**Background**

Farmers and contractors sow rice and top-dress fields that are too wet or too small for a tractor. They need an electric spraying-and-spreading quadcopter, supplied here with its granule spreader. It works from field edges and travels between plots in a small truck.

**Goals**

- Carry 10 kg of seed or fertiliser, with granules up to 6 mm. Paddy seed weighs about 0.6 kg per litre.
- Hover for at least 8 minutes with the full load, with a fifth of the charge left.
- Spread a swath at least 5 m wide, and empty 10 kg within 45 seconds.
- Start and stop the flow within 1 second.
- Let the user change batteries and pack the aircraft without tools.

**Constraints**

- Volume: 300 a year.
- Span over the turning blades: 2.6 m at most.
- Packed with its propellers on, it fits a load bay 2.2 m long, 0.9 m wide and 0.95 m high.
- Mass with batteries and without load: 18 kg at most.
- At least 100 mm of clearance under its lowest point, for stubble and clods.
- In a hard landing with full load, two feet together take twice the aircraft's weight. Nothing may bend for good.
- It works in fertiliser dust and is rinsed with a hose. Electronics must stay dry and clean.
- The owner's spray kit shares the aircraft. Its two 6 mm hoses, one to each side, stay on the aircraft, together with three two-pin valve plugs, one on the right and two on the left.

---

**What the brief turns into**

I estimate 15 kg empty, so 25 kg at take-off: 245 N, or 61 N per rotor. Each rotor should reach about 12 kg (118 N), which leaves 1.9 times hover thrust for control, or 1.7 at the 18 kg limit. In the hard landing at that limit each of two feet takes 28 x 9.81 x 2 / 2 = 275 N. Ten kilograms of paddy fills 17 litres.

**1. Blades long enough for eight minutes**

Hover power falls as blades grow. Four 750 mm propellers sweep 1.77 m², which asks 1.8 kW in theory and about 3.4 kW from the battery. Two six-cell 16 Ah packs in series hold 44.4 x 16 = 710 Wh, and four fifths of that lasts 10 minutes. With 550 mm blades the power would be 3.4 x 750 / 550 = 4.6 kW, and the time 7.4 minutes. 

**2. Only two arms fold**

The aircraft flies in plus layout. The side arms are one unbroken beam, 1,950 mm long over its feet, which fits the bay as it is. Rigid front and rear arms would make it 1,700 mm wide over the motors, so these two swing 90 degrees sideways. Their axes then lie 345 mm from the centre, and the width is 2 x (345 + 50) = 790 mm. An X layout would need four folds.

**3. Two tubes that cross without a cut**

A cross in one plane would cut a tube where it bends most. The side beam therefore runs under the deck and the spine over it, with four bolts through clamps on both at the crossing. The tubes are 7075 aluminium, 35 mm with a 1 mm wall. The worst case is a hard landing on the side feet: 275 N x 0.707 m = 194 N m at the root clamp, or 220 MPa on 883 mm³. The 14 mm lead holes further in leave about 590 mm³, so the same moment gives 330 MPa there. The notch can double that, past the 500 MPa or so at which 7075 yields. The beam needs a sleeve or a thicker wall there, and then a drop test. Carbon would be lighter, but aluminium takes dowels and bolts directly in its wall. Split clamps join deck, legs and motors to the tubes: 52 equal halves per aircraft, 15,600 a year, which suits die casting.

**4. A fold that stays shut in flight**

- Full thrust puts 118 N x 0.48 m = 57 N m on the joint. A hard landing puts 275 N x 0.313 m = 86 N m on it, in the same direction.
- A vertical pin lies on one side, and an M6 screw along the arm on the other. The faces meet on two small lands between them, so the screw also takes up the pin's play.
- Fingers on the 16 mm head make perhaps 1 N m, or 0.7 kN, and the joint would open at about 25 N m. A 70 mm lever therefore swings out of the head. About 100 N on it gives 6 N m and roughly 4 kN, at a friction of 0.15.
- The pin then carries 4 x 21.5 / 35.5 = 2.4 kN. The joint opens at 4 x 25 + 2.4 x 16 = 138 N m.
- The same screw, in a second ear, holds the folded arm.

**5. Direct-drive rotors**

A wide, slow outrunner needs no gearbox. Hover takes 850 W per rotor at about 350 rad/s. With 15% lost on the way, that is 2.1 N m against 2.2 rated. Full thrust asks 2.1 x 118 / 61 = 4.1 N m against a peak of 4.5. The shaft runs in two 6901 bearings in one bore. An 80 A controller sits under each motor, between open posts in the propeller's wash.

**6. A load that empties without shifting the balance**

The hopper hangs under the crossing, so the balance hardly moves as 10 kg leaves. It is a closed polypropylene tank of about 26 litres, with a trough in its roof for the side beam. Four corner fillers let 20 litres be poured in. Rotational moulding makes the closed shape in one piece, and the router opens it.

**7. Metering and throwing**

- A stirrer at 50 rpm breaks bridges in the neck.
- A rotary gate has two windows 22 mm wide, more than three granules. A slide would need a long slot to seal, while one greased felt ring seals a round gate's rim. A servo turns it at 150 degrees per second, so a quarter turn takes 0.6 s.
- The 210 mm disc turns at 1,250 rpm, with a vane tip speed of 13.5 m/s. At an estimated flow of 0.38 kg/s it needs 0.38 x 131 x 0.103² = 0.53 N m, against 0.55 rated. A small fast motor drives it through 17 and 51 teeth.

**8. Power, leads and water**

The packs stand on a tray over the spine and lift straight out through a hatch with two thumb screws. Foam seals close the box, and an O-ring, foam, felt and a rubber lip close the spreader's electrical room. Arm leads run inside the tubes to in-line plugs under the tray. A three-turn coil in each folding arm gives the length that the fold needs. One outside cable with a screwed plug feeds the spreader. The spray hoses and valve plugs are carried on the side beam.

**9. Legs**

Flat 7075 tubes, 30 x 9 mm, splay outward from bent 6 mm brackets. The worst bracket sees 275 N x 235 mm on 180 mm³, or 360 MPa. That rules out 6061 and suits 7075.

**Making**

- Tubes and legs: sawn and drilled in jigs.
- Fold halves: 6061, milled. Pins, shafts and motor housings: turned.
- Leg brackets: laser cut and bent. Gate and throat plate: laser-cut stainless.
- Deck and tray: routed phenolic laminate.
- Box, hatch, spreader shell and bowl: vacuum-formed ASA, which needs draft and simple trim lines.
- Propellers and disc: moulded glass-filled nylon.
- Bought: stators and magnet rings, controllers, batteries, servo, gearmotor, disc motor, bearings, seals, radios and flight controller.

**Assembly and service**

1. Clamp the side beam under the deck and the spine over it, then bolt the crossing.
2. Fit tray, boards, hopper and rim.
3. Fit folds, arms, legs and motors, and draw in the leads.
4. Build the spreader on its two plates, then screw it to the hopper's neck with four screws.
5. Fit the box, batteries, hatch and filler lids, and the propellers last.

For service, the spreader comes off with those four screws and one plug.

**Check against the brief**

- Payload 10 kg: 17 litres needed, 20 can be poured in. Met by volume; lift, and the flow of 6 mm granules, to be tested.
- Hover 8 minutes: 8.4 estimated at 18 kg, and 10 x (25 / 27)^1.5 = 8.9 at 17 kg, to be tested.
- Swath 5 m, and 10 kg in 45 s: about 36 s at an estimated 0.28 kg/s. Both to be tested.
- Flow within 1 s: 0.6 s by servo speed, to be tested with grain in the gate.
- No tools for batteries and packing: met, with thumb screws, straps and plugs at the packs and a lever at each fold.
- Span 2.6 m: met, 2.35 m.
- Load bay 2.2 x 0.9 x 0.95 m: met at 1.95 x 0.79 x 0.86 m, with the side blades turned across and the others lengthwise.
- Mass 18 kg: to be weighed. The first estimate was 15 kg, but the drawn parts add up to 17 to 18 kg. At 18 the hover time falls to 10 x (25 / 28)^1.5 = 8.4 minutes.
- Clearance 100 mm: 111 mm under the bowl's screws as drawn, without sag, but not shown at full load. At 69 N a foot the side beam alone gives 69 x 707³ / (3 x 71,000 x 15,450) = 7 mm, and the legs bend too. The whole sag has to be worked out, and the legs lengthened to suit.
- Hard landing: to be tested. Bracket and fold hold by calculation, but the side beam must first be strengthened at its lead holes, and the stress in the thin tube wall under the leg clamps worked out. Both then need a drop test.
- Dust and rinsing: to be tested.
- Spray kit: met, with two hoses and three plugs in place.
- 300 a year: the processes suit it.

**Trade-offs I accept**

- Four rotors give no reserve if one fails. The flight controller therefore has to keep the aircraft inside a fence, at most 5 m up and at 6 m/s or less, and to cut the other three within half a second. By then they could have added 3 x 118 / 17 x 0.5 = 10 m/s to an empty aircraft. At 16 m/s, that half second and a fall of one second cover 24 m, so the field and 30 m round the fence are kept clear of people. The cut-off has to be tested on a tether, and the fence over an empty field.
- Hover torque is close to the motor's rating. At the 18 kg limit it would be 2.1 x 28 / 25 = 2.4 N m, over it, so mass must be watched. An overheated motor brings the aircraft down, so it needs motors rated clearly above 2.4 N m, and their extra mass must be saved elsewhere. Stators 22 mm long in place of 18 would give about 2.2 x 22 / 18 = 2.7 N m, and add some 0.4 kg in all; where to save that has to be worked out.
- The disc drive has almost no margin at the highest flow, and its seal's drag comes on top. Emptying in 45 s asks only 10 / 45 = 0.22 kg/s, or 0.31 N m, so the gate's opening has to be limited for fast-flowing grain.
- The fold depends on a firm pull at the lever, and its locking insert wears and is replaced. Each lock needs a switch that closes only at the screw's full preload, and the motors must not arm without both; how to sense the preload has to be worked out.
- The aircraft must be lifted while an arm swings, because the leg swings with it.
- The nylon blades have to pass a spin test at full speed, then one at 1.4 times that, which doubles the pull at their roots. Release waits for both, and for the tests of the cut-off and the fence.

**Open points**

The model that follows doesn't have these changes yet:

- Stronger motors and lock switches: they hold up its release.
- The stronger side beam, the longer legs, the gate's limit, and the settings for fence and cut-off: so do these.

design.py (build123d, millimetres) builds the pieces and their assembly, and ends with product, the parts list, where each made piece names the folder of its shop programs. Its other words: bodies: what moves as one, the first standing still; joins: how the copies of a body hold; joints: a tree, each at 0 in the pose drawn; after: joints that move first; holds_by: the pair that keeps a setting, or hand, or load; lifted: off the floor for this move; stops: copies that meet at the end of a range; couples: gears, screws, belts and cables; cables: drawn only; order: each copy with the way it comes from, and how far; show: about six seconds of the product at work; comes_out: pulls right out; in_place: wound, tied or threaded where it sits; carries: the load of its use; yearly: how many are made in a year; spec: the ratings, loads, sizes and flows of such a product; drives: what moves each axis; tools: tool points with their payload; balances: it walks, flies, swims or balances. Part 1 of 4:

FILE: design.py
"""Seed and fertiliser spreading quadcopter: plus layout, folding front and rear arms, 10 kg hopper with a disc spreader."""

import math
from functools import cache

from build123d import *


# ---------------------------------------------------------------- sizes
M3_CLEAR, M4_CLEAR = 3.4, 4.5
M3_SINK, M4_SINK = 6.8, 9.1
LEAD_IN = 0.5

# Cross of tubes. Along an arm, x runs outward from the centre and z up from the tube's axis.
ROTOR_R, ARM_ANGLES = 800, (0, 180, -90, 90)  # right, left, front, rear
SIDE_Z = 553
TUBE_D, TUBE_WALL, TUBE_END = 35, 1, 836
CLAMP_H, CLAMP_GAP, CLAMP_BOLT, CLAMP_W = 22.5, 0.5, 22, 11
CLAMP_BAND, CLAMP_WEB, CLAMP_BOSS, CLAMP_DRAFT = 3, 4, 10, 1.5
PLATE_T = 2.5
DECK_Z = SIDE_Z + CLAMP_H
DECK_TOP = DECK_Z + PLATE_T
SPINE_Z = DECK_TOP + CLAMP_H
TRAY_Z = SPINE_Z + CLAMP_H
TRAY_TOP = TRAY_Z + PLATE_T
SIDE_ROOTS, SPINE_ROOTS = (CLAMP_BOLT, 200), (85, 175)  # at the crossing, four bolts run through clamps on both tubes
MOTOR_CLAMP = 17
BUSH_HOLE, BUSH_D, BUSH_BORE, BUSH_FOOT = 14, 18, 11, 14  # pins a plate to its tube and guards the leads
SIDE_BUSH, SPRAY_BUSH = 115, -56
SPINE_WAY_X, SPINE_WAY_ANGLE, SPINE_WAY_D = 69, 14, 13  # leads leave the spine by its flanks, where bending hardly strains it
DOWEL_D, DOWEL_L, DOWEL_HOLE, SPINE_DOWEL = 5, 14, 5.1, 130  # dowels clock the legs and the spine
DROP_X, DROP_HOLE = (435, -400, -660), 8
HOSE_D, HOSE_FROM, HOSE_TO, TIE_X = 6, 240, 675, (300, 415, 530, 645)  # the spray kit's hoses stay on the arms, and are dry in this fit

# Fold: a hinge pin on one side
FOLD_X, FOLD_L, FOLD_HEAD, FOLD_LIP = 320, 44, 15, 10
FOLD_AF, FOLD_H, FOLD_BORE, FOLD_WAY, FOLD_WAY_EDGE = 41, 42, 35.2, 30, 1
FOLD_PIN_Y, KNUCKLE_R, KNUCKLE_H, KNUCKLE_PLAY = 25, 6, 22, 0.1
SLOT_CORNER = 2.5
FOLD_CHEEK, FOLD_SIDE = FOLD_PIN_Y - KNUCKLE_R - SLOT_CORNER, FOLD_PIN_Y + KNUCKLE_R
FACE_RELIEF, FACE_LAND = 0.3, (-14, -6)  # the faces meet over and under the bore, between screw and pin, so the screw takes up the pin's play too
FOLD_BOLT_X, FOLD_EXIT_X, FOLD_EXIT_D = 35, 24, 12
PIN_D, PIN_PLAY, PIN_HEAD = 6, 0.04, 10
LOCK_Y, LOCK_Z, PARK_X = -32, -9, 10  # through a second ear, the same screw holds the folded arm
LOCK_D, LOCK_L, LOCK_HOLE, LOCK_EAR, LOCK_EDGE, LOCK_RECESS = 6, 21, 8, 9, 8.5, 15
LOCK_NECK_D, LOCK_NECK_L, STEM_D, STEM_L, KNOB_D, KNOB_H = 7.6, 7, 12, 6, 16, 16
LOCK_RING, LOCK_GROOVE = (5.5, 1.5), (5.6, -5.5, -3.5)  # O-ring; its groove's diameter, from, to
LOCK_WASHER = (14, 8, 1)  # the screw's shoulder turns on it, and the O-ring keeps it captive
INSERT_D, INSERT_L, INSERT_COLLAR, INSERT_SEAT = 8, 12, (9.5, 1), (10, 1.5)  # steel thread in the tongue, whose nylon element locks the screw
LEVER_L, LEVER_W, LEVER_T, LEVER_PIN_D, LEVER_HOLE = 70, 12, 6, 4, 4.2
LEVER_GAP, LEVER_PLAY, LEVER_SWING, LEVER_WASHER = 0.7, 0.3, 92, (9, 4.3, 0.5)  # a wave washer in the gap keeps the lever along the arm in flight
COIL_START, COIL_R, COIL_STEP, COIL_TURNS = 80, 15, 22, 3  # the arm's lead is set in a coil, which gives 70 for the fold and draws it back

# Legs: (splay, knee's distance from the centre, first clamp, height of the tube)
SIDE_LEG, FOLD_LEG = (17, 747, 692, SIDE_Z), (20, 425, 372, SPINE_Z)
LEG_W, LEG_T, LEG_WALL, LEG_R = 30, 9, 1.4, 2
LEG_CLAMP_PITCH, LEG_BOLTS = 20, (14, 38)
BRACKET_T, BRACKET_R, BRACKET_W, BRACKET_EDGE, BRACKET_NECK = 6, 36, 56, 7, 8
TONGUE_W, TONGUE_L = 26.5, 48
TOE_T, TOE_L, TOE_HEEL, TOE_PLUG = 4, 66, 8, 20

# Motor, as heights over the tube's axis
MOUNT_D, MOUNT_ID, MOUNT_TOP, MOUNT_POST_X, MOUNT_POST_Y = 86, 81, 37, (13.5, 23), 27
MOTOR_D, MOTOR_PCD, MOTOR_SCREW_ANGLES = 100, 73, (60, 120, 240, 300)
BASE_LOW, BASE_FLOOR, BASE_STEP, BASE_FLARE, BASE_RIM = 36, 42, 46, 44, 51
BASE_WELL_D, BASE_RIM_ID, BASE_COLLAR_D, BASE_LIP_D, BASE_TOP = 90, 96, 35, 21, 75.5
BASE_VENT_D, BASE_VENT_PCD = 20, 58
STATOR_D, STATOR_BORE, STATOR_Z, STATOR_H = 90, 32, 55, 18
RING_Z, RING_TOP, RING_ID, MAGNET_ID = 52, 77, 96, 91
ROTOR_BEARING = (12, 24, 6)  # 6901
ROTOR_BEARING_Z = (42, 68)
SHIM_D, SHIM_L = 15, 2.5  # puts the turning circlip below the lugs of the fixed one
CAP_SPIGOT_Z, CAP_SKIRT, CAP_EDGE, CAP_TOP = 74, 83, 86, 89
CAP_WELL_D, CAP_HUB_D, CAP_NOSE_D, CAP_NOSE_Z, CAP_SEAT_D, CAP_VENT_D, CAP_VENT_PCD = 92, 34, 15.5, 74.6, 46, 22, 68
BALANCE_PCD = 82
SHAFT_LOW, SHAFT_HEAD_D, SHAFT_HEAD_H, SHAFT_TOP, PRESS = 36.5, 16, 2, 100, 0.03
SHAFT_BORE, SHAFT_BORE_DEPTH = 7, 46
GLUE_PLAY, RING_PLAY, PILOT_PLAY = 0.06, 0.03, 0.03
ESC, ESC_FLANGE, ESC_SCREWS = (76, 34, 8), 2, ((32, 10), (-32, -10))
PHASE_PLUG, PHASE_NOSE = (18, 22, 8), (14, 6, 5)
LAMP_D, LAMP_DEPTH, HOLDER_D, HOLDER_L, HOLDER_PLUG, HOLDER_WAY = 26, 8, 36, 11, 8, 20

PROP_HUB_D, PROP_HUB_H, PROP_CHORD_Z, PROP_PILOT, PROP_PCD, PROP_EDGE = 44, 6, 2, 10, 24, 0.8
PROP_PLATE_D, PROP_SLEEVE_D = 36, 6  # the screws tighten on metal sleeves, so the nylon can't let them go slack
# radius, leading edge, trailing edge, blade angle, thickness, rise
BLADE = [(15, 14, -14, 0, 5.5, 0), (45, 18, -20, 8, 5.8, 0), (75, 23, -29, 16, 5.8, 1), (105, 27, -37, 18, 5.5, 2.5), (135, 28, -41, 16.5, 5.1, 4),
         (165, 27, -41, 14, 4.7, 5.5), (195, 25, -38, 12, 4.3, 7), (225, 22, -35, 10.5, 3.9, 8.5), (255, 19, -31, 9.5, 3.5, 10), (285, 16, -27, 8.5, 3, 11.5),
         (315, 12, -23, 7.5, 2.5, 13), (345, 7, -18, 7, 2, 14.5), (375, -3, -11, 6.5, 1.3, 16)]
AEROFOIL = [(0, 0), (0.05, 0.5), (0.15, 0.85), (0.32, 1), (0.55, 0.85), (0.78, 0.48), (1, 0)]  # share of chord, share of thickness
PROP_ANGLES = (42, 170, 157, -69)  # right, left, front, rear: from each arm's own direction

# Hopper, rim and deck
HOPPER_X, HOPPER_Y, HOPPER_R, HOPPER_WALL, HOPPER_EDGE = 460, 400, 30, 2.5, 6
BAND_Z, THROAT_Z, NECK_Z, NECK_D, NECK_BORE, NECK_BORE_DEPTH = 502, 300, 264, 115, 110.6, 25
TROUGH_W, TROUGH_Z, TROUGH_R, TROUGH_DRAFT = 60, 520, 4, 3  # the side beam and its clamps lie in it, outside the load
RIM_T, RIM_H, RIM_GAP, RIM_SCREW_X, RIM_SCREW_Y = 1.5, 16, 44, 65, 37
RIM_EDGE = 0.3  # its edges are broken for the hand
HANGER_L, HANGER_T, HANGER_H, HANGER_PITCH, HANGER_INSET = 30, 16, 10, 20, 11.5
RIVET_NUT, RIVET_FLANGE = (6, 15), (9, 1)
ROOF_Z = DECK_Z - HANGER_H - RIVET_FLANGE[1]
FILLER, FILLER_R, FILLER_AT = (72, 120), 20, (179, 122)  # one in each corner: heaped at 36 degrees they fill 20 litres, and 10 kg of paddy takes 17
LID_T, LID_LAP, LID_SQUEEZE, LID_BEAD, LID_GRIP = 2, 5, 0.4, 0.8, (3, 60, 9)
DECK_FRAME, DECK_CORE, DECK_ARMS, DECK_CORNER = 9, 137, (86, 56), 8  # windows over the fillers

# Red box
BOX_X, BOX_Y, BOX_R, BOX_TOP, BOX_EDGE, BOX_WALL = 260, 234, 16, 706, 6, 1.6
BOX_DRAFT = 1.5
GASKET_T, GASKET_GAP = 1.5, 1
BOX_Z, SHOULDER_Z, SHOULDER_R = DECK_TOP + GASKET_GAP, 696, 3
TOWER_X, TOWER_FRONT, TOWER_BACK, TOWER_R, TOWER_TOP = 86, -194, -104, 13, 734
BOX_LIP, BOX_TAB_X, BOX_TAB_Y, BOX_SCREW = 3, 156, 262, (68, 124)
BOX_NOTCH_W, BOX_NOTCH_H, SEAL_T, SEAL_SQUEEZE = 46, 43, 6, 1.5
# The hatch caps a coaming, with a seal between them; the packs lift straight out
HATCH, HATCH_Y, HATCH_R, HATCH_T, HATCH_PANEL = (253, 219), 4, 12.5, 1.5, (210, 165, 2)
HATCH_GAP, HATCH_SEAL, COAMING_LIP, HATCH_TAB, HATCH_SCREW_Y = 2, (3, 4), 3, (20, 15), 96
HEM_GAP = 0.4  # the hatch stops on its two nuts, not on the box's shoulder
PRESS_NUT_HOLE, PRESS_NUT_SHANK = 6.4, 3.5
COAMING_TOP = BOX_TOP - HATCH_T - PRESS_NUT_SHANK + BOX_WALL
PANEL = {"lamp": (0, 712, 12), "button": (0, 650, 12), "socket": (19, 638, 12)}  # x, z, hole
ANTENNA_X, ANTENNA_Z, ANTENNA_OUT, ANTENNA_H, SMA_HOLE = (15, 37), 684, 10, (161, 108), 6.5
TRAY_X, TRAY_Y, TRAY_R, TRAY_TONGUE_W, TRAY_TONGUE = 227, 218, 10, 68, 184
TRAY_POST, TRAY_WAY, TRAY_WAY_Y, HEAD_HOLE = (103, 103), (10, 63), -5, 8
BATTERY, BATTERY_X, BATTERY_LOOP, PAD_T, PACK_STOP = (76, 190, 65), 76.5, (20, 80, 9), 3, (40, 9, 12)
STAY_W, STAY_T, STAY_R, STAY_PLAY, STAY_BAR = 24, 1, 1.5, 0.5, 4
STRAP_W, STRAP_T, STRAP_Y, STRAP_SLOT = 16, 1.5, 60, (4, 28)
POWER_BOARD, POWER_HOLES, BOARD_LIFT = (72, 110, 2), (29, 49), 10
HUB_BOARD, HUB_HOLES, HUB_Y = (68, 40, 1.6), (29, 14), -78
BOARD_HOLE, BOARD_R = 3.2, 3
BOARD_Z = TRAY_TOP + BOARD_LIFT
PACK_PLUG, PACK_AT, PACK_PITCH, PACK_PIN, PACK_H = (14, 34), (17, 33), 18, 6.5, (12, 18)
TAIL_X, TAIL_PITCH, ARM_LEADS, WIRE_HOLE = 32.5, 18, ((0, 3), (0, -3), (-3.9, 0)), 3  # tails leave the board's edges; plus, minus and signal of one
REGULATOR_PADS, REGULATOR_PITCH, THIN_HOLE = (31.5, -32), 4.4, 1.6
LINE_PLUG, LINE_NOSE, LINE_X, LINE_Z = (16, 16, 9), (8, 13, 6), 74, 604  # their plugs lie under the tray
FC, FC_Y, DAMPER_D, DAMPER_H = (46, 60, 16), -135, 10, 10
PAYLOAD_REGULATOR, AVIONICS_REGULATOR, REGULATOR_AT = (60, 36, 16), (45, 28, 14), (82, -44)
RADIO, RECEIVER, RADIO_X, RADIO_Y = (14, 42, 30), (12, 42, 22), 8.5, 80

# Mast
MAST_Y, MAST_D, MAST_WALL, MAST_L = -148, 34, 2, 90
MAST_FOOT_D, MAST_FOOT_T, MAST_PLUG, MAST_PLUG_D, MAST_SCREW, MAST_WAY = 44, 4, 10, 29.5, 8, ((0, -7.5), 7)
MAST_CAP_D, MAST_CAP_LOW, MAST_DOME_H, MAST_DOME_WALL, GNSS_D, GNSS_H = 62, 10, 19, 2, 38, 9
LIGHT_BOARD, LIGHT_SLOT = (20, 78, 1.6), (20.8, 2.2, 4.5)
MAST_PLATE = 64
MAST_Z = TOWER_TOP + MAST_FOOT_T

# Spreader
SPREADER_T, UPPER_T = 4, 3
BOWL_Z, BOWL_FLAT_D, BOWL_CONE_D, BOWL_D, BOWL_DRAIN_D, SHELL_WALL = 116, 98, 252, 262, 5, 2
LOWER_Z, LOWER_D, UPPER_Z, UPPER_D = 164, 260, 219, 251
LOWER_TOP, UPPER_TOP = LOWER_Z + SPREADER_T, UPPER_Z + UPPER_T
POST_D, POST_PCD, POST_THREAD = 10, 236, 12
CONDUIT_AT, CONDUIT_D, CONDUIT_BORE = (-11, -117), 8, 7
SHELL = [(129, 220), (128, 231), (112, 246.5), (76, 258.5)]  # radius, height of its outside
SHELL_HOLE, SOCKET_HOLE, HEM_SEAL_T = 116, 12, 2.1
LIP_H, LIP_LEAD_ANGLE, LIP_LEAD_L = 4, 20, 2.5  # a lip formed on the shell gives the neck's O-ring its seat, and a lead-in to ISO 3601-2
LIP_KNEE, LIP_DRAFT, LIP_BOSS_H = 1.3, 3, 8  # the boss that it is trimmed from
SERVO_ANGLE, SERVO, SERVO_EARS, SERVO_SHIFT, HORN_PCD = -60, (20, 40, 26), (10, 48), 10, 14
THROAT_PCD, THROAT_LIFT, THROAT_SIDE, THROAT_R, GATE_T, GATE_GAP = 132, 11, 118, 9, 1.5, 0.3
THROAT_SPACER_D, THROAT_SPIGOT, THROAT_SPIGOT_L, THROAT_PLAY = 9, 6, 1.3, 0.1  # spigots, and a close window for the servo, hold the gate's mesh to 0.33
THROAT_PLATE_Z = UPPER_TOP + THROAT_LIFT
GATE_Z = THROAT_PLATE_Z - GATE_GAP - GATE_T
GATE_D, GATE_PCD, WINDOW_R, WINDOW_ANGLE, WINDOW_CORNER, OUTLET_D = 110, 98, (20, 42), 66, 2, 104  # wide open they pass 0.28 to 0.38 kg/s, which asks 0.53 N m of the disc at most
MODULE, GATE_MODULE, BACKLASH = 1, 1.5, 0.15
GATE_TEETH, SERVO_TEETH, GATE_GEAR_T, GATE_GEAR_ID, STUD_HOLE = 72, 36, 4.5, 84, 3.1
SERVO_HUB_D, SERVO_HUB_H = 44, 0.5  # the servo pinion's teeth lie this far below its hub, and pass under the gate's rim
CHUTE_D, CHUTE_L, CHUTE_SEAL_D, CHUTE_SEAL_T = 88, 12, 118, 1
GATE_SEAL_D, GATE_SEAL_T, GATE_SEAL_SQUEEZE = 116, 1.5, 0.4  # felt ring round the gate's rim
GATE_GEAR_Z = GATE_Z - GATE_GEAR_T
SERVO_R = GATE_MODULE * (GATE_TEETH + SERVO_TEETH) / 2
JOURNAL_D, JOURNAL_PCD, JOURNAL_FLANGE_D, JOURNAL_FLANGE_T, JOURNAL_BORE, JOURNAL_SPIGOT = 19, 14, 38, 4, 6.5, 8
JOURNAL_SINK = M3_SINK + 0.4
JOURNAL_Z = GATE_Z - JOURNAL_FLANGE_T
GEARMOTOR_D, GEARMOTOR_L, GEARMOTOR_PCD, GEARMOTOR_SHAFT, GEARMOTOR_REACH = 36, 42, 28, 6, 21
CONE_Z, CONE_D, CONE_BRIM, CONE_NECK_D, CONE_NECK, CONE_H, CONE_TIP_D = 237, 36, 2, 16, 10, 28, 8
CONE_BORE_DEPTH, CONE_DRILL_DEPTH, CONE_SET_Z, STIR_Z = 12, 12.6, 6, 18
CONE_SPOT_D, CONE_SPOT_R = 6, 10.5  # spot face, with which the set screw ends flush
STIR_D, STIR_REACH, STIR_TAIL, STIR_H, STIR_BEND, STIR_PIN = 6, 36, 30, 55, 12, (2.5, 14)
COLLAR_Z = THROAT_PLATE_Z + GATE_T
COLLAR_D, COLLAR_BORE, COLLAR_FLANGE_D, COLLAR_FLANGE_T, COLLAR_TOP, COLLAR_RING = 110.2, 98, 148, 4, 288, 6
NECK_RING, NECK_GROOVE = (110, 3), (111.4, 258.5, 262.5)  # O-ring in the shell's lip; its groove's diameter, from, to
NECK_SCREW_Z, SENSOR_Z, SENSOR_ANGLE = 273, 246, 210
DISC_TEETH, PINION_TEETH, DISC_GEAR_W, DISC_GEAR_Z, GEAR_HUB_H = 51, 17, 5, 153, 5.5
DISC_GEAR_HUB_D, PINION_HUB_D = 22, 13
DISC_MOTOR_R = MODULE * (DISC_TEETH + PINION_TEETH) / 2
DISC_MOTOR_D, DISC_MOTOR_L, DISC_MOTOR_PCD, DISC_MOTOR_SHAFT = 36, 28, 25, 4
DRIVE_D, DRIVE_ID, DRIVE_Z, DRIVE_FLOOR, DRIVE_PCD, DRIVE_BOSS_D, DRIVE_LOW, DRIVE_LIP_D = 98, 94, 148, 3, 82, 29, 123, 19
DISC_BEARING = (8, 22, 7)  # 608
DISC_BEARING_Z = (125, 140)
SPINDLE_LOW, SPINDLE_COLLAR_D, SPINDLE_D, SPINDLE_TOP, SPINDLE_FLAT = 122, 12, 10, 177, 3
SEAL_D = 19
DISC_Z, DISC_D, DISC_T, DISC_HUB_D, DISC_HUB_H, DISC_BORE = 169.5, 210, 2, 16, 8, 8.1
VANES, VANE_R, VANE_T, VANE_H, DISC_FILLET = 6, (24, 103), 2, 11, 1
SPREADER_BOARD, SPREADER_HOLES, SPREADER_BOARD_R, SPREADER_BOARD_ANGLE = (76, 32, 1.6), (34, 12), 94, -126
LEAD_HOLE_AT, LEAD_HOLE_D = (-6, -88), 12

# Lengths of the bought spacers
TRAY_POST_L, PILLAR_L, SHELL_POST_L, NYLON_SPACER_L = 2 * CLAMP_H, DRIVE_Z - BOWL_Z - SHELL_WALL, 18, 4
WASHER_T = 0.8

UP = (Align.CENTER, Align.CENTER, Align.MIN)
FLIP = Rot(180, 0, 0)


# ---------------------------------------------------------------- helpers
def sin(angle):
    return math.sin(math.radians(angle))


def cos(angle):
    return math.cos(math.radians(angle))


def tan(angle):
    return math.tan(math.radians(angle))


def polar(radius, angle):
    return (radius * cos(angle), radius * sin(angle))


def circle_of(pcd, count, start=0):
    return [polar(pcd / 2, start + 360 * k / count) for k in range(count)]


def corners(x, y):
    return [(x, y), (-x, y), (-x, -y), (x, -y)]


def level(points, z):
    return [(x, y, z) for x, y in points]


def facing(point, way):
    """The place at point whose z runs along way."""
    return Plane(point, z_dir=way).location


def radial(radius, angle, z):
    """The place on a cylinder about z whose own z points outward."""
    return facing((*polar(radius, angle), z), (*polar(1, angle), 0))


def section(points, plane=Plane.XZ):
    with BuildSketch(plane) as sketch:
        Polygon(*points, align=None)
    return sketch.sketch


def rod(d, length, *places):
    """Round stock that rises by length from each place."""
    with Locations(*places):
        Cylinder(d / 2, length, align=UP)


def hole(d, length, *places):
    with Locations(*places):
        Cylinder(d / 2, length, align=UP, mode=Mode.SUBTRACT)


def countersink(d, *places):
    """90 degree sinks, d across at each place, which looks out of the face."""
    with Locations(*places):
        Cone(0, d / 2, d / 2, align=(Align.CENTER, Align.CENTER, Align.MAX), mode=Mode.SUBTRACT)


def gear_outline(teeth, module=MODULE):
    """Involute teeth of 20 degrees, the first on +x."""
    pitch = module * teeth / 2
    base, tip, root = pitch * cos(20), pitch + module, pitch - 1.25 * module
    involute = lambda r: math.degrees(math.tan(a := math.acos(min(base / r, 1))) - a)
    half = lambda r: math.degrees((math.pi * module / 2 - BACKLASH) / (2 * pitch)) + involute(pitch) - involute(r)
    start = max(base, root)
    flank = [start, (start + tip) / 2, tip]
    step, edges = 360 / teeth, []
    for k in range(teeth):
        mid = k * step
        for side in (-1, 1):
            edges.append(Edge.make_three_point_arc(*[polar(r, mid + side * half(r)) for r in flank]))
            if root < base:
                edges.append(Edge.make_line(polar(root, mid + side * half(base)), polar(base, mid + side * half(base))))
        edges.append(Edge.make_three_point_arc(*[polar(tip, mid + side * half(tip)) for side in (-1, 0, 1)]))
        edges.append(Edge.make_three_point_arc(polar(root, mid + half(start)), polar(root, mid + step / 2), polar(root, mid + step - half(start))))
    return Face(Wire(edges))


# ---------------------------------------------------------------- arms and legs
def wall_place(x, angle):
    """On a tube's outside, looking in; the angle runs from +y toward the top."""
    return facing((x, *polar(TUBE_D / 2, angle)), (0, *polar(-1, angle)))


def tube(start, end, holes=(), across=()):
    """An arm tube along x, with (x, angle, d) holes in its wall and cross bolt holes."""
    with BuildPart() as part:
        with BuildSketch(Plane.YZ.offset(start)):
            Circle(TUBE_D / 2)
            Circle(TUBE_D / 2 - TUBE_WALL, mode=Mode.SUBTRACT)
        extrude(amount=end - start)
        for x, angle, d in holes:
            hole(d, TUBE_D / 4, wall_place(x, angle) * Pos(0, 0, -1))
        for x in across:
            hole(M4_CLEAR, 2 * TUBE_D, facing((x, -TUBE_D, 0), (0, 1, 0)))
    return part.part


def leg_dowel(leg):
    return leg[2] + LEG_CLAMP_PITCH / 2


TOP, UNDER = 90, -90
BEAM_BUSHES = (SIDE_BUSH, -SIDE_BUSH, SPRAY_BUSH)
SPINE_WAYS = [(SPINE_WAY_X, 180 + SPINE_WAY_ANGLE), (-SPINE_WAY_X, -SPINE_WAY_ANGLE), (SPINE_WAY_X, SPINE_WAY_ANGLE)]  # front arm, rear arm, spreader
SIDE_BEAM = dict(start=-TUBE_END, end=TUBE_END, holes=[(x, TOP, BUSH_HOLE) for x in (*BEAM_BUSHES, ROTOR_R, -ROTOR_R)] + [(x, UNDER, DROP_HOLE) for x in DROP_X]
                 + [(s * leg_dowel(SIDE_LEG), UNDER, DOWEL_HOLE) for s in (1, -1)])
SPINE = dict(start=FOLD_LIP - FOLD_X, end=FOLD_X - FOLD_LIP, across=[FOLD_BOLT_X - FOLD_X, FOLD_X - FOLD_BOLT_X],
             holes=[(x, angle, SPINE_WAY_D) for x, angle in SPINE_WAYS] + [(SPINE_DOWEL, TOP, DOWEL_HOLE), (FOLD_X - FOLD_EXIT_X, UNDER, FOLD_EXIT_D)])
ARM_TUBE = dict(start=FOLD_X + FOLD_LIP, end=TUBE_END, holes=[(ROTOR_R, TOP, BUSH_HOLE), (leg_dowel(FOLD_LEG), UNDER, DOWEL_HOLE)], across=[FOLD_X + FOLD_BOLT_X])


def make_side_beam():
    return tube(**SIDE_BEAM)


def make_spine():
    return tube(**SPINE)


def make_arm_tube():
    return tube(**ARM_TUBE)


CLAMP_CORE = M4_CLEAR + 2 * (CLAMP_H - CLAMP_GAP) * tan(1)


def make_tube_clamp():
    """Half of a split clamp, die-cast: a band, two bolt bosses and a web. The halves stand apart, so the bolts squeeze the tube."""
    height = CLAMP_H - CLAMP_GAP
    lean = height * tan(CLAMP_DRAFT)
    with BuildPart() as part:
        Cylinder(TUBE_D / 2 + CLAMP_BAND, 2 * CLAMP_W, rotation=(0, 90, 0))
        wedge = lambda w: [(-w / 2, CLAMP_GAP), (w / 2, CLAMP_GAP), (w / 2 - lean, CLAMP_H), (lean - w / 2, CLAMP_H)]
        extrude(section(wedge(CLAMP_W)), CLAMP_BOLT, both=True, mode=Mode.INTERSECT)
        extrude(section(wedge(CLAMP_WEB)), CLAMP_BOLT, both=True)
        with Locations((0, CLAMP_BOLT, CLAMP_GAP), (0, -CLAMP_BOLT, CLAMP_GAP)):
            Cone(CLAMP_BOSS / 2, CLAMP_BOSS / 2 - lean, height, align=UP)
            Cone(CLAMP_CORE / 2, M4_CLEAR / 2, height, align=UP, mode=Mode.SUBTRACT)
        Cylinder(TUBE_D / 2, 2 * CLAMP_W, rotation=(0, 90, 0), mode=Mode.SUBTRACT)
    return part.part


BUSH_SPIGOT = BUSH_HOLE - 0.15
BUSH_PROFILE = [(BUSH_BORE / 2, BUSH_FOOT), (BUSH_SPIGOT / 2 - 0.3, BUSH_FOOT), (BUSH_SPIGOT / 2, BUSH_FOOT + 0.3), (BUSH_SPIGOT / 2, TUBE_D / 2), (BUSH_D / 2, TUBE_D / 2),
                (BUSH_D / 2, CLAMP_H - 0.1), (BUSH_SPIGOT / 2, CLAMP_H - 0.1), (BUSH_SPIGOT / 2, CLAMP_H + PLATE_T - 0.5), (BUSH_SPIGOT / 2 - 0.3, CLAMP_H + PLATE_T - 0.2),
                (BUSH_BORE / 2, CLAMP_H + PLATE_T - 0.2)]


def make_lead_bush():
    with BuildPart() as part:
        revolve(section(BUSH_PROFILE), Axis.Z)
    return part.part


PARK_Y = FOLD_PIN_Y + PARK_X
TONGUE_HEAD = [(FOLD_SIDE, FOLD_H / 2), (-12, FOLD_H / 2), (LOCK_Y - LOCK_EDGE, LOCK_Z + 5), (LOCK_Y - LOCK_EDGE, LOCK_Z - 5), (LOCK_Y + 4, -FOLD_H / 2), (FOLD_SIDE, -FOLD_H / 2)]  # y, z
ROOT_HEAD = TONGUE_HEAD + [(PARK_Y + 7, LOCK_Z - 5), (PARK_Y + 7, LOCK_Z + 4)]


def fold_half(way, head):
    """What both halves of a fold share; it lies toward way along x from the joint's face."""
    with BuildPart() as part:
        with BuildSketch(Plane.YZ):
            RegularPolygon(FOLD_AF / 2, 8, major_radius=False, rotation=22.5)
        extrude(amount=way * FOLD_L)
        extrude(section(head, Plane.YZ), FOLD_HEAD, dir=(way, 0, 0))
        rod(2 * KNUCKLE_R, FOLD_H, (0, FOLD_PIN_Y, -FOLD_H / 2))
        hole(PIN_D, FOLD_H, (0, FOLD_PIN_Y, -FOLD_H / 2))
        hole(FOLD_WAY, FOLD_L, facing((0, 0, 0), (way, 0, 0)))
        hole(FOLD_BORE, FOLD_L, facing((way * FOLD_LIP, 0, 0), (way, 0, 0)))
        countersink(FOLD_BORE + 2 * LEAD_IN, facing((way * FOLD_L, 0, 0), (way, 0, 0)))
        countersink(FOLD_WAY + 2 * FOLD_WAY_EDGE, facing((0, 0, 0), (-way, 0, 0)))
        hole(M4_CLEAR, 2 * FOLD_AF, facing((way * FOLD_BOLT_X, -FOLD_AF, 0), (0, 1, 0)))
    return part.part


SLOT_L, SLOT_DEPTH, RELIEF_DEPTH = 24, KNUCKLE_R + KNUCKLE_PLAY, KNUCKLE_R + 0.5
SLOT_Y = FOLD_CHEEK + SLOT_L / 2
RELIEFS = [(SLOT_Y, s * (KNUCKLE_H - KNUCKLE_PLAY)) for s in (1, -1)]
LOCK_PLACE, PARK_PLACE = facing((-LOCK_EAR, LOCK_Y, LOCK_Z), (-1, 0, 0)), facing((-FOLD_HEAD, PARK_Y, LOCK_Z), (-1, 0, 0))


def make_fold_root():
    """Forked half, with an ear for the lock screw on each side; the floor of the hinge slot stops the arm at 90 degrees."""
    with BuildPart() as part:
        add(fold_half(-1, ROOT_HEAD))
        with BuildSketch(Plane.YZ):
            with Locations((SLOT_Y, 0)):
                RectangleRounded(SLOT_L, KNUCKLE_H, SLOT_CORNER)
            with Locations((FOLD_SIDE + SLOT_L / 2, 0)):
                Rectangle(SLOT_L, FOLD_H)
        extrude(amount=SLOT_DEPTH, both=True, mode=Mode.SUBTRACT)
        hole(LOCK_RECESS, FOLD_HEAD, LOCK_PLACE)
        hole(LOCK_HOLE, FOLD_HEAD, LOCK_PLACE * FLIP, PARK_PLACE * FLIP)
        countersink(LOCK_HOLE + 2 * LEAD_IN, LOCK_PLACE, PARK_PLACE)
        hole(FOLD_EXIT_D, FOLD_H / 2, (-FOLD_EXIT_X, 0, -FOLD_H / 2))
    return part.part


PARK_THREAD, PARK_DRILL = 12.5, 14
FACE_RELIEFS = [(LOCK_Y - LOCK_EDGE, FACE_LAND[0]), (FACE_LAND[1], FOLD_PIN_Y - KNUCKLE_R)]  # y from, to
INSERT_PLACE = facing((INSERT_SEAT[1], LOCK_Y, LOCK_Z), (-1, 0, 0))


def make_fold_tongue():
    """Tapped M8 x 1 in its face for the insert that takes the lock screw in flight, and M6 in its side for when it is folded."""
    with BuildPart() as part:
        add(fold_half(1, TONGUE_HEAD))
        with BuildSketch(Plane.YZ):
            with Locations(*RELIEFS):
                RectangleRounded(SLOT_L, KNUCKLE_H, SLOT_CORNER)
        extrude(amount=RELIEF_DEPTH, both=True, mode=Mode.SUBTRACT)
        for start, end in FACE_RELIEFS:
            with Locations((0, start, 0)):
                Box(FACE_RELIEF, end - start, FOLD_H, align=(Align.MIN, Align.MIN, Align.CENTER), mode=Mode.SUBTRACT)
        hole(*INSERT_SEAT, INSERT_PLACE)
        hole(INSERT_D, FOLD_HEAD, INSERT_PLACE * FLIP)
        hole(LOCK_D, PARK_THREAD, facing((PARK_X, FOLD_SIDE, LOCK_Z), (0, -1, 0)))
        hole(LOCK_D - 1, PARK_DRILL, facing((PARK_X, FOLD_SIDE, LOCK_Z), (0, -1, 0)))
    return part.part


PIN_R = (PIN_D - PIN_PLAY) / 2
PIN_GROOVE = (5, -FOLD_H - 0.85, -FOLD_H - 0.1)  # for a DIN 6799 clip: diameter, from, to
PIN_PROFILE = [(0, -FOLD_H - 3), (PIN_R - LEAD_IN, -FOLD_H - 3), (PIN_R, -FOLD_H - 3 + LEAD_IN), (PIN_R, 0), (PIN_HEAD / 2, 0), (PIN_HEAD / 2, 2.5), (PIN_HEAD / 2 - LEAD_IN, 3), (0, 3)]


def groove(d, low, high, outer):
    """Turns a groove between diameters d and outer."""
    revolve(section([(d / 2, low), (outer / 2, low), (outer / 2, high), (d / 2, high)]), Axis.Z, mode=Mode.SUBTRACT)


def make_fold_pin():
    with BuildPart() as part:
        revolve(section(PIN_PROFILE), Axis.Z)
        groove(*PIN_GROOVE, PIN_HEAD)
    return part.part


LOCK_RELIEF = (4.6, -LOCK_NECK_L - 2, -LOCK_NECK_L)
LOCK_TOP = STEM_L + KNOB_H
LEVER_Z, FORK_Z, FORK_W = LOCK_TOP - LEVER_W / 2, LOCK_TOP - LEVER_W - LEVER_PLAY, LEVER_T + LEVER_GAP
FORK_SIDE = [(FORK_W / 2, FORK_Z), (FORK_W / 2, LOCK_TOP - LEAD_IN), (FORK_W / 2 + LEAD_IN, LOCK_TOP)]  # y, z
LOCK_PROFILE = [(0, -LOCK_L), (LOCK_D / 2 - 0.8, -LOCK_L), (LOCK_D / 2, 0.8 - LOCK_L), (LOCK_D / 2, -LOCK_NECK_L), (LOCK_NECK_D / 2, -LOCK_NECK_L), (LOCK_NECK_D / 2, 0), (STEM_D / 2, 0),
                (STEM_D / 2, STEM_L), (KNOB_D / 2, STEM_L), (KNOB_D / 2, LOCK_TOP - LEAD_IN), (KNOB_D / 2 - LEAD_IN, LOCK_TOP), (0, LOCK_TOP)]


def make_lock_screw():
    """M6 screw, free in its ear, so that no holes need line up closely. Its knurled head is forked for the lever, and an O-ring on the neck brakes it. Thread and shoulder are greased."""
    with BuildPart() as part:
        revolve(section(LOCK_PROFILE), Axis.Z)
        groove(*LOCK_RELIEF, LOCK_NECK_D)
        groove(*LOCK_GROOVE, KNOB_D)
        extrude(section(FORK_SIDE + [(-y, z) for y, z in FORK_SIDE[::-1]], Plane.YZ), KNOB_D, both=True, mode=Mode.SUBTRACT)
        hole(LEVER_PIN_D, 2 * KNOB_D, facing((0, -KNOB_D, LEVER_Z), (0, 1, 0)))
    return part.part


def make_lock_lever():
    """Swings out to either side, so a hand tightens the screw to 6 N m in half turns beside the tube."""
    with BuildPart() as part:
        with BuildSketch():
            with Locations(((LEVER_L - LEVER_W / 2) / 2, 0)):
                SlotOverall(LEVER_L + LEVER_W / 2, LEVER_W)
        extrude(amount=LEVER_T)
        hole(LEVER_HOLE, LEVER_T, (0, 0, 0))
    return part.part


def leg_sizes(leg):
    """Run of the bracket's bend from the knee, start of the leg tube below the knee, and the tube's length."""
    splay, knee, clamp, height = leg
    run = (BRACKET_R + BRACKET_T / 2) * tan((90 - splay) / 2)
    return run, run + BRACKET_NECK, (height - CLAMP_H - BRACKET_T / 2 - TOE_T) / cos(splay) - run - BRACKET_NECK


def bracket_holes(leg):
    splay, knee, clamp, height = leg
    return [(clamp - knee + k * LEG_CLAMP_PITCH, s * CLAMP_BOLT) for k in (0, 1) for s in (1, -1)]


def bracket_base(leg):
    """Outline of the flat that lies under the clamps, up to the bend."""
    start, end = leg[2] - leg[1] - BRACKET_EDGE, -leg_sizes(leg)[0]
    wide = min(start + LEG_CLAMP_PITCH + 2 * BRACKET_EDGE, end)
    side = [(start, BRACKET_W / 2 - 2), (start + 2, BRACKET_W / 2), (wide - 2, BRACKET_W / 2), (wide, BRACKET_W / 2 - 2), (end, LEG_W / 2)]
    return [(x, -y) for x, y in side] + side[::-1]


TONGUE = [(0, -LEG_W / 2), (BRACKET_NECK, -TONGUE_W / 2), (BRACKET_NECK + TONGUE_L - 2, -TONGUE_W / 2), (BRACKET_NECK + TONGUE_L, 2 - TONGUE_W / 2)]
TONGUE += [(x, -y) for x, y in TONGUE[::-1]]


def leg_bracket(leg):
    """Bent plate about the knee: a base with a dowel, tapped M4 for two clamps, and a tongue that tapers without a step into the leg."""
    splay, run = leg[0], leg_sizes(leg)[0]
    slope = Plane((run * sin(splay), 0, -run * cos(splay)), x_dir=(sin(splay), 0, -cos(splay)), z_dir=(cos(splay), 0, sin(splay)))
    with BuildPart() as part:
        extrude(section(bracket_base(leg), Plane.XY), BRACKET_T / 2, both=True)
        with BuildSketch(Plane.YZ.offset(-run)):
            Rectangle(LEG_W, BRACKET_T)
        revolve(axis=Axis((-run, 0, -BRACKET_R - BRACKET_T / 2), (0, 1, 0)), revolution_arc=90 - splay)
        extrude(section(TONGUE, slope), BRACKET_T / 2, both=True)
        hole(4, BRACKET_T, *level(bracket_holes(leg), -BRACKET_T / 2))
        hole(DOWEL_D, BRACKET_T, (leg_dowel(leg) - leg[1], 0, -BRACKET_T / 2))
        hole(M4_CLEAR, BRACKET_T, *[slope.location * Pos(BRACKET_NECK + x, 0, -BRACKET_T / 2) for x in LEG_BOLTS])
    return part.part


def make_side_leg_bracket():
    return leg_bracket(SIDE_LEG)


def make_fold_leg_bracket():
    return leg_bracket(FOLD_LEG)


def leg_tube(leg):
    """Flat tube that hangs down z, its lower end cut level with the ground."""
    length = leg_sizes(leg)[2]
    with BuildPart() as part:
        with BuildSketch():
            RectangleRounded(LEG_T, LEG_W, LEG_R)
            RectangleRounded(LEG_T - 2 * LEG_WALL, LEG_W - 2 * LEG_WALL, LEG_R - LEG_WALL, mode=Mode.SUBTRACT)
        extrude(amount=-length - LEG_T)
        split(bisect_by=Plane((0, 0, -length), z_dir=(sin(leg[0]), 0, cos(leg[0]))))
        hole(M4_CLEAR, 2 * LEG_T, *[facing((-LEG_T, 0, -x), (1, 0, 0)) for x in LEG_BOLTS])
    return part.part


def make_side_leg():
    return leg_tube(SIDE_LEG)


def make_fold_leg():
    return leg_tube(FOLD_LEG)


def ground_plane(leg):
    return Plane((0, 0, 0), x_dir=(cos(leg[0]), 0, -sin(leg[0])), z_dir=(sin(leg[0]), 0, cos(leg[0])))


def foot(leg):
    """Rubber toe that points outward, with a plug in the leg's end."""
    with BuildPart() as part:
        with BuildSketch(ground_plane(leg)):
            with Locations(((TOE_L - TOE_HEEL) / 2, 0)):
                RectangleRounded(TOE_L + TOE_HEEL, LEG_W + 2, 4)
        extrude(amount=TOE_T / cos(leg[0]), dir=(0, 0, -1))
        with BuildSketch(Plane.XY.offset(-TOE_T / 2)):
            RectangleRounded(LEG_T - 2 * LEG_WALL + 0.6, LEG_W - 2 * LEG_WALL + 0.6, 1.5)
        extrude(amount=TOE_PLUG + TOE_T / 2)
        chamfer(part.faces().sort_by(Axis.Z)[-1].edges(), 1)
    return part.part


def make_side_foot():
    return foot(SIDE_LEG)


def make_fold_foot():
    return foot(FOLD_LEG)


HOLDER_SPIGOT = TUBE_D - 2 * TUBE_WALL - 0.3
HOLDER_PROFILE = [(HOLDER_WAY / 2, -HOLDER_PLUG), (HOLDER_SPIGOT / 2 - LEAD_IN, -HOLDER_PLUG), (HOLDER_SPIGOT / 2, LEAD_IN - HOLDER_PLUG), (HOLDER_SPIGOT / 2, 0), (HOLDER_D / 2, 0),
                  (HOLDER_D / 2, HOLDER_L - 2), (HOLDER_D / 2 - 2, HOLDER_L), (LAMP_D / 2 + 0.05, HOLDER_L), (LAMP_D / 2 + 0.05, HOLDER_L - LAMP_DEPTH), (HOLDER_WAY / 2, HOLDER_L - LAMP_DEPTH)]


def make_lamp_holder():
    with BuildPart() as part:
        revolve(section(HOLDER_PROFILE), Axis.Z)
    return part.part


# ---------------------------------------------------------------- rotors
MOTOR_SCREWS = [polar(MOTOR_PCD / 2, angle) for angle in MOTOR_SCREW_ANGLES]
MOUNT_BOLTS = corners(MOTOR_CLAMP, CLAMP_BOLT)
MOUNT_FLOOR = CLAMP_H + PLATE_T
MOUNT_PROFILE = [(BUSH_HOLE / 2, CLAMP_H), (MOUNT_D / 2 - 1, CLAMP_H), (MOUNT_D / 2, CLAMP_H + 1), (MOUNT_D / 2, MOUNT_TOP), (MOUNT_ID / 2 + 0.3, MOUNT_TOP), (MOUNT_ID / 2, MOUNT_TOP - 0.3),
                 (MOUNT_ID / 2, BASE_LOW), (BUSH_HOLE / 2, BASE_LOW)]


def make_motor_mount():
    """Four posts carry and centre the motor. Between them the propeller's wash reaches the controller and the motor's vents."""
    with BuildPart() as part:
        revolve(section(MOUNT_PROFILE), Axis.Z)
        with BuildSketch(Plane.XY.offset(MOUNT_FLOOR)):
            Circle(MOUNT_D)
            with Locations(*corners(sum(MOUNT_POST_X) / 2, MOUNT_POST_Y + MOUNT_D / 4)):
                Rectangle(MOUNT_POST_X[1] - MOUNT_POST_X[0], MOUNT_D / 2, mode=Mode.SUBTRACT)
        extrude(amount=MOUNT_TOP - MOUNT_FLOOR, mode=Mode.SUBTRACT)
        hole(M4_CLEAR, BASE_LOW - CLAMP_H, *level(MOUNT_BOLTS + MOTOR_SCREWS, CLAMP_H))
        hole(M3_CLEAR, PLATE_T, *level(ESC_SCREWS, CLAMP_H))
    return part.part


SEAT_R, SEAT_TOP = ROTOR_BEARING[1] / 2, ROTOR_BEARING_Z[1] + ROTOR_BEARING[2]
STATOR_SEAT_R = (STATOR_BORE - GLUE_PLAY) / 2
BASE_GROOVE = (25.2, ROTOR_BEARING_Z[0] - 1.3, ROTOR_BEARING_Z[0])  # for a DIN 472 circlip 24 x 1.2
BASE_PROFILE = [(SEAT_R + LEAD_IN, BASE_LOW), (MOUNT_ID / 2 - 0.05, BASE_LOW), (MOUNT_ID / 2 - 0.05, MOUNT_TOP), (MOUNT_D / 2, MOUNT_TOP), (MOTOR_D / 2, BASE_FLARE), (MOTOR_D / 2, BASE_RIM),
                (BASE_COLLAR_D / 2, BASE_RIM), (BASE_COLLAR_D / 2, STATOR_Z), (STATOR_SEAT_R, STATOR_Z), (STATOR_SEAT_R, BASE_TOP - LEAD_IN), (STATOR_SEAT_R - LEAD_IN, BASE_TOP),
                (BASE_LIP_D / 2, BASE_TOP), (BASE_LIP_D / 2, SEAT_TOP), (SEAT_R, SEAT_TOP), (SEAT_R, BASE_LOW + LEAD_IN)]
BASE_VENTS = circle_of(BASE_VENT_PCD, 6, 30)


def make_motor_base():
    with BuildPart() as part:
        revolve(section(BASE_PROFILE), Axis.Z)
        groove(BASE_COLLAR_D, BASE_FLOOR, BASE_RIM, BASE_WELL_D)
        groove(BASE_COLLAR_D, BASE_STEP, BASE_RIM, BASE_RIM_ID)
        groove(*BASE_GROOVE, SEAT_R)
        hole(BASE_VENT_D, BASE_FLOOR - BASE_LOW, *level(BASE_VENTS, BASE_LOW))
        hole(4, BASE_FLOOR - BASE_LOW, *level(MOTOR_SCREWS, BASE_LOW))
    return part.part


def spacer_sizes(bearing, heights):
    """Outside, bore and length of the sleeve between two outer rings."""
    return bearing[1] - 0.1, bearing[1] - 3, heights[1] - heights[0] - bearing[2]


def sleeve(d, bore, length):
    with BuildPart() as part:
        rod(d, length, (0, 0, 0))
        hole(bore, length, (0, 0, 0))
    return part.part


def make_rotor_spacer():
    return sleeve(*spacer_sizes(ROTOR_BEARING, ROTOR_BEARING_Z))


SHIM = (SHIM_D, ROTOR_BEARING[0] + 0.1, SHIM_L)
SHIM_Z = ROTOR_BEARING_Z[0] - SHIM_L


def make_rotor_shim():
    return sleeve(*SHIM)


SHAFT_R, SHAFT_NECK = ROTOR_BEARING[0] / 2, CAP_TOP - SHAFT_HEAD_H
CAP_SPIGOT_R = (RING_ID - RING_PLAY) / 2

CAP_PROFILE = [(SHAFT_R, CAP_NOSE_Z), (CAP_NOSE_D / 2, CAP_NOSE_Z), (CAP_NOSE_D / 2, RING_TOP), (CAP_HUB_D / 2, RING_TOP), (CAP_HUB_D / 2, CAP_SKIRT), (CAP_WELL_D / 2, CAP_SKIRT),
               (CAP_WELL_D / 2, CAP_SPIGOT_Z), (CAP_SPIGOT_R - 0.3, CAP_SPIGOT_Z), (CAP_SPIGOT_R, CAP_SPIGOT_Z + 0.3), (CAP_SPIGOT_R, RING_TOP), (MOTOR_D / 2, RING_TOP), (MOTOR_D / 2, CAP_SKIRT),
               (MOTOR_D / 2 - 3, CAP_EDGE), (CAP_SEAT_D / 2, CAP_TOP), (SHAFT_HEAD_D / 2 + 0.1, CAP_TOP), (SHAFT_HEAD_D / 2 + 0.1, SHAFT_NECK),
               (SHAFT_R + 0.8, SHAFT_NECK), (SHAFT_R, SHAFT_NECK - 0.8)]
CAP_VENTS, BALANCE_HOLES, PROP_SCREWS = circle_of(CAP_VENT_PCD, 6, 30), circle_of(BALANCE_PCD, 6), circle_of(PROP_PCD, 4, 45)


def make_rotor_cap():
    """With shaft and magnet ring it is balanced to G6.3, by M3 set screws locked in the holes between its vents."""
    with BuildPart() as part:
        revolve(section(CAP_PROFILE), Axis.Z)
        hole(CAP_VENT_D, CAP_TOP - CAP_SKIRT, *level(CAP_VENTS, CAP_SKIRT))
        hole(3, CAP_TOP - CAP_SKIRT, *level(BALANCE_HOLES, CAP_SKIRT))
        hole(4, CAP_TOP - RING_TOP, *level(PROP_SCREWS, RING_TOP))
    return part.part


PILOT_R = (PROP_PILOT - PILOT_PLAY) / 2
SHAFT_GROOVE = (11.5, SHIM_Z - 1.1, SHIM_Z)  # for a DIN 471 circlip 12 x 1
SHAFT_PROFILE = [(0, SHAFT_LOW), (SHAFT_R - LEAD_IN, SHAFT_LOW), (SHAFT_R, SHAFT_LOW + LEAD_IN), (SHAFT_R, CAP_NOSE_Z), (SHAFT_R + PRESS / 2, CAP_NOSE_Z + LEAD_IN), (SHAFT_R + PRESS / 2, SHAFT_NECK - LEAD_IN),
                 (SHAFT_R + LEAD_IN, SHAFT_NECK), (SHAFT_HEAD_D / 2, SHAFT_NECK), (SHAFT_HEAD_D / 2, CAP_TOP - 0.1), (PILOT_R, CAP_TOP - 0.1), (PILOT_R, SHAFT_TOP - 1), (PILOT_R - 1, SHAFT_TOP), (0, SHAFT_TOP)]


def make_rotor_shaft():
    with BuildPart() as part:
        revolve(section(SHAFT_PROFILE), Axis.Z)
        groove(*SHAFT_GROOVE, SHAFT_HEAD_D)
        hole(SHAFT_BORE, SHAFT_BORE_DEPTH, (0, 0, SHAFT_LOW))
    return part.part


def chord_point(row, hand, y, lift=0):
    radius, lead, trail, angle, thickness, rise = row
    return Vector(radius, hand * y, PROP_CHORD_Z + rise + y * tan(angle) + lift)


def blade_section(row, hand):
    """Seven tenths of the thickness lie over the chord; both edges keep a small land."""
    radius, lead, trail, angle, thickness, rise = row
    back, face = ([chord_point(row, hand, lead + u * (trail - lead), side * PROP_EDGE / 2 + share * t * (thickness - PROP_EDGE)) for u, t in AEROFOIL] for side, share in ((1, 0.7), (-1, -0.3)))
    steps = [u for u, t in AEROFOIL]
    return Face(Wire([Edge.make_spline(back, parameters=steps), Edge.make_line(back[-1], face[-1]), Edge.make_spline(face, parameters=steps), Edge.make_line(face[0], back[0])]))


def propeller_blank(hand):
    """Hub and two blades; hand 1 turns anticlockwise seen from above."""
    r = PROP_HUB_D / 2
    with BuildPart() as blade:
        loft([blade_section(row, hand) for row in BLADE])
    with BuildPart() as part:
        revolve(section([(0, 0), (r - 0.1, 0), (r, PROP_CHORD_Z), (r - 0.2, PROP_HUB_H), (0, PROP_HUB_H)]), Axis.Z)
        with PolarLocations(0, 2):
            add(blade.part)
    return part.part


PROP_CORE = PROP_SLEEVE_D - 0.08


def propeller(hand):
    """It is balanced on its pilot hole to 3 g mm, by sanding the heavier blade's underside."""
    with BuildPart() as part:
        add(propeller_blank(hand))
        hole(PROP_PILOT, PROP_HUB_H, (0, 0, 0))
        hole(PROP_CORE, PROP_HUB_H, *PROP_SCREWS)
    return part.part


def make_propeller_cw():
    return propeller(-1)


def make_propeller_ccw():
    return propeller(1)


def make_prop_plate():
    with BuildPart() as part:
        rod(PROP_PLATE_D, PLATE_T, (0, 0, 0))
        hole(PROP_PILOT + 0.3, PLATE_T, (0, 0, 0))
        hole(M4_CLEAR, PLATE_T, *PROP_SCREWS)
    return part.part


# ---------------------------------------------------------------- deck, hopper and box
HANGER_SPOTS = [(x, y, 0 if x > 0 else 180) for x, y in corners(HOPPER_X / 2, RIM_SCREW_Y)] + [(x, y, 90 if y > 0 else -90) for x, y in corners(RIM_SCREW_X, HOPPER_Y / 2)]  # x, y, outward
HANGERS = [Pos(x, y, DECK_Z - HANGER_H / 2) * Rot(0, 0, angle) * (Pos() if y * cos(angle) > x * sin(angle) else FLIP) for x, y, angle in HANGER_SPOTS]
HANGER_SCREWS, HOPPER_SCREWS = ([tuple((place * Pos(-HANGER_INSET, s * HANGER_PITCH / 2)).position)[:2] for place in HANGERS] for s in (-1, 1))
RIM_SCREWS = [place * facing((0, 0, 0), (1, 0, 0)) for place in HANGERS]
CROSS_BOLTS, SIDE_BOLTS = (corners(x, CLAMP_BOLT) for x in SIDE_ROOTS)
SPINE_BOLTS = [point for y in SPINE_ROOTS for point in corners(CLAMP_BOLT, y)]
TRAY_BOLTS = [(x, y) for x, y in SPINE_BOLTS if y < TRAY_Y / 2]
FILLERS = corners(*FILLER_AT)
DECK_BUSHES = [(x, 0) for x in BEAM_BUSHES]


def deck_windows():
    with BuildSketch() as sketch:
        RectangleRounded(HOPPER_X - 2 * DECK_FRAME, HOPPER_Y - 2 * DECK_FRAME, HOPPER_R - DECK_FRAME)
        for size in ((2 * DECK_CORE, 2 * DECK_CORE), (2 * DECK_ARMS[0], HOPPER_Y), (HOPPER_X, 2 * DECK_ARMS[1])):
            Rectangle(*size, mode=Mode.SUBTRACT)
        fillet([v for v in sketch.vertices() if min(abs(v.X), abs(v.Y)) <= DECK_CORE + 0.1], DECK_CORNER)
    return sketch.sketch


def make_deck():
    """Lower centre plate: a cross in a frame, from which the hopper hangs."""
    with BuildPart() as part:
        with BuildSketch():
            RectangleRounded(HOPPER_X, HOPPER_Y, HOPPER_R)
        extrude(amount=PLATE_T)
        extrude(deck_windows(), PLATE_T, mode=Mode.SUBTRACT)
        hole(M4_CLEAR, PLATE_T, *CROSS_BOLTS, *SIDE_BOLTS, *SPINE_BOLTS, *HANGER_SCREWS, *HOPPER_SCREWS, *corners(*TRAY_POST))
        hole(BUSH_HOLE, PLATE_T, *DECK_BUSHES)
        hole(PRESS_NUT_HOLE, PLATE_T, *corners(*BOX_SCREW))
    return part.part


STAY_SPOTS, STAY_IN = [(x, HATCH_Y + y) for x, y in corners(BATTERY_X, STRAP_Y)], BATTERY[0] + 2 * STAY_PLAY
STRAP_SLOTS = [(x, HATCH_Y + y) for x, y in corners(BATTERY_X - (STAY_IN + STAY_T) / 2, STRAP_Y)]
TRAY_WAYS = [(s * (TAIL_X + 0.5), TRAY_WAY_Y) for s in (1, -1)]
BOARD_POSTS = corners(*POWER_HOLES) + [(x, HUB_Y + y) for x, y in corners(*HUB_HOLES)]


def tray_outline():
    with BuildSketch() as sketch:
        Rectangle(TRAY_X, TRAY_Y)
        with Locations((0, -TRAY_TONGUE / 2)):
            Rectangle(TRAY_TONGUE_W, TRAY_TONGUE)
        fillet(sketch.vertices(), TRAY_R)
    return sketch.sketch


def make_tray():
    """Upper centre plate: batteries on its wings, boards down the middle, flight controller on the tongue. The power board's tails pass its two long slots."""
    with BuildPart() as part:
        extrude(tray_outline(), PLATE_T)
        with BuildSketch():
            for (width, length), points in ((STRAP_SLOT, STRAP_SLOTS), (TRAY_WAY, TRAY_WAYS)):
                with Locations(*points):
                    SlotOverall(length, width, rotation=90)
        extrude(amount=PLATE_T, mode=Mode.SUBTRACT)
        hole(M4_CLEAR, PLATE_T, *TRAY_BOLTS, *corners(*TRAY_POST))
        hole(M3_CLEAR, PLATE_T, *BOARD_POSTS)
        hole(HEAD_HOLE, PLATE_T, *CROSS_BOLTS)
        hole(DOWEL_D, PLATE_T, (0, -SPINE_DOWEL))
    return part.part


PACK_RISE = PLATE_T + PAD_T + BATTERY[2]
STAY_H, STAY_SLOT = PACK_RISE + STRAP_T + STAY_BAR, (STRAP_W + 1, STRAP_T + 1)


def make_strap_stay():
    """Springy U under the tray: it holds both ends of an opened strap up beside the pack."""
    with BuildPart() as part:
        with BuildSketch(Plane.XZ):
            with Locations((0, STAY_H)):
                RectangleRounded(STAY_IN + 2 * STAY_T, 2 * (STAY_H + STAY_T), STAY_R + STAY_T)
                RectangleRounded(STAY_IN, 2 * STAY_H, STAY_R, mode=Mode.SUBTRACT)
        extrude(amount=STAY_W / 2, both=True)
        split(bisect_by=Plane.XY.offset(STAY_H), keep=Keep.BOTTOM)
        with Locations((0, 0, STAY_H - STAY_BAR)):
            Box(2 * STAY_IN, *STAY_SLOT, align=(Align.CENTER, Align.CENTER, Align.MAX), mode=Mode.SUBTRACT)
    return part.part


def make_hanger():
    """Block under the deck, tapped M4 for the deck and for the rim; the hopper's screw passes through it."""
    with BuildPart() as part:
        Box(HANGER_T, HANGER_L, HANGER_H, align=(Align.MAX, Align.CENTER, Align.CENTER))
        for s, d in ((-1, 4), (1, M4_CLEAR)):
            hole(d, HANGER_H, (-HANGER_INSET, s * HANGER_PITCH / 2, -HANGER_H / 2))
        hole(4, HANGER_T, facing((0, 0, 0), (-1, 0, 0)))
    return part.part


def hopper_body(wall, bottom):
    """Band with roof and trough, funnel and neck, wall inside the hopper's outer face."""
    slant, top, floor = wall * 0.35, ROOF_Z - wall, TROUGH_Z - wall
    with BuildPart() as band:
        with BuildSketch(Plane.XY.offset(BAND_Z + slant)):
            RectangleRounded(HOPPER_X - 2 * wall, HOPPER_Y - 2 * wall, HOPPER_R - wall)
        extrude(amount=top - BAND_Z - slant)
        with BuildSketch(Plane.YZ) as trough:
            foot, mouth = TROUGH_W / 2 + wall, TROUGH_W / 2 + wall + (DECK_Z - floor) * tan(TROUGH_DRAFT)
            Polygon((-foot, floor), (foot, floor), (mouth, DECK_Z), (-mouth, DECK_Z), align=None)
            fillet(trough.vertices().group_by(Axis.Y)[0], TROUGH_R + wall)
        extrude(amount=HOPPER_X, both=True, mode=Mode.SUBTRACT)
        roof = [e for e in band.edges() if e.center().Z > top - 0.1]
        ends = [e for e in band.edges() if abs(e.center().X) > HOPPER_X / 2 - wall - 0.1 and abs(e.center().Y) < mouth and floor - 0.1 < e.center().Z < top - 0.1]
        fillet(roof + ends, HOPPER_EDGE - wall)
    with BuildPart() as part:
        add(band.part)
        r, z = NECK_D / 2 - wall, THROAT_Z + slant
        marks = [q + s * 25 for q in (0, 90, 180, 270) for s in (-1, 1)]
        x, y, c = HOPPER_X / 2 - HOPPER_R, HOPPER_Y / 2 - HOPPER_R, HOPPER_R - wall
        rim = [Vector(sx * x + c * cos(a), sy * y + c * sin(a), BAND_Z + slant) for (sx, sy), q in zip(corners(1, 1), (0, 90, 180, 270)) for a in (q, q + 45, q + 90)]
        upper = [edge for k in range(0, 12, 3) for edge in (Edge.make_line(rim[k - 1], rim[k]), Edge.make_three_point_arc(*rim[k:k + 3]))]
        lower = [Edge.make_three_point_arc(*[(*polar(r, a), z) for a in (p, (p + q) / 2, q)]) for p, q in zip(marks, marks[1:] + [marks[0] + 360])]
        loft([Face(Wire(lower)), Face(Wire(upper))], ruled=True)
        extrude(Face(Wire(lower)), z - bottom, dir=(0, 0, -1))
    return part.part


NECK_ANGLES = (45, 135, 225, 315)


def filler(grow=0, z=0):
    with BuildSketch(Plane.XY.offset(z)) as sketch:
        RectangleRounded(FILLER[0] + 2 * grow, FILLER[1] + 2 * grow, FILLER_R + grow)
    return sketch.sketch
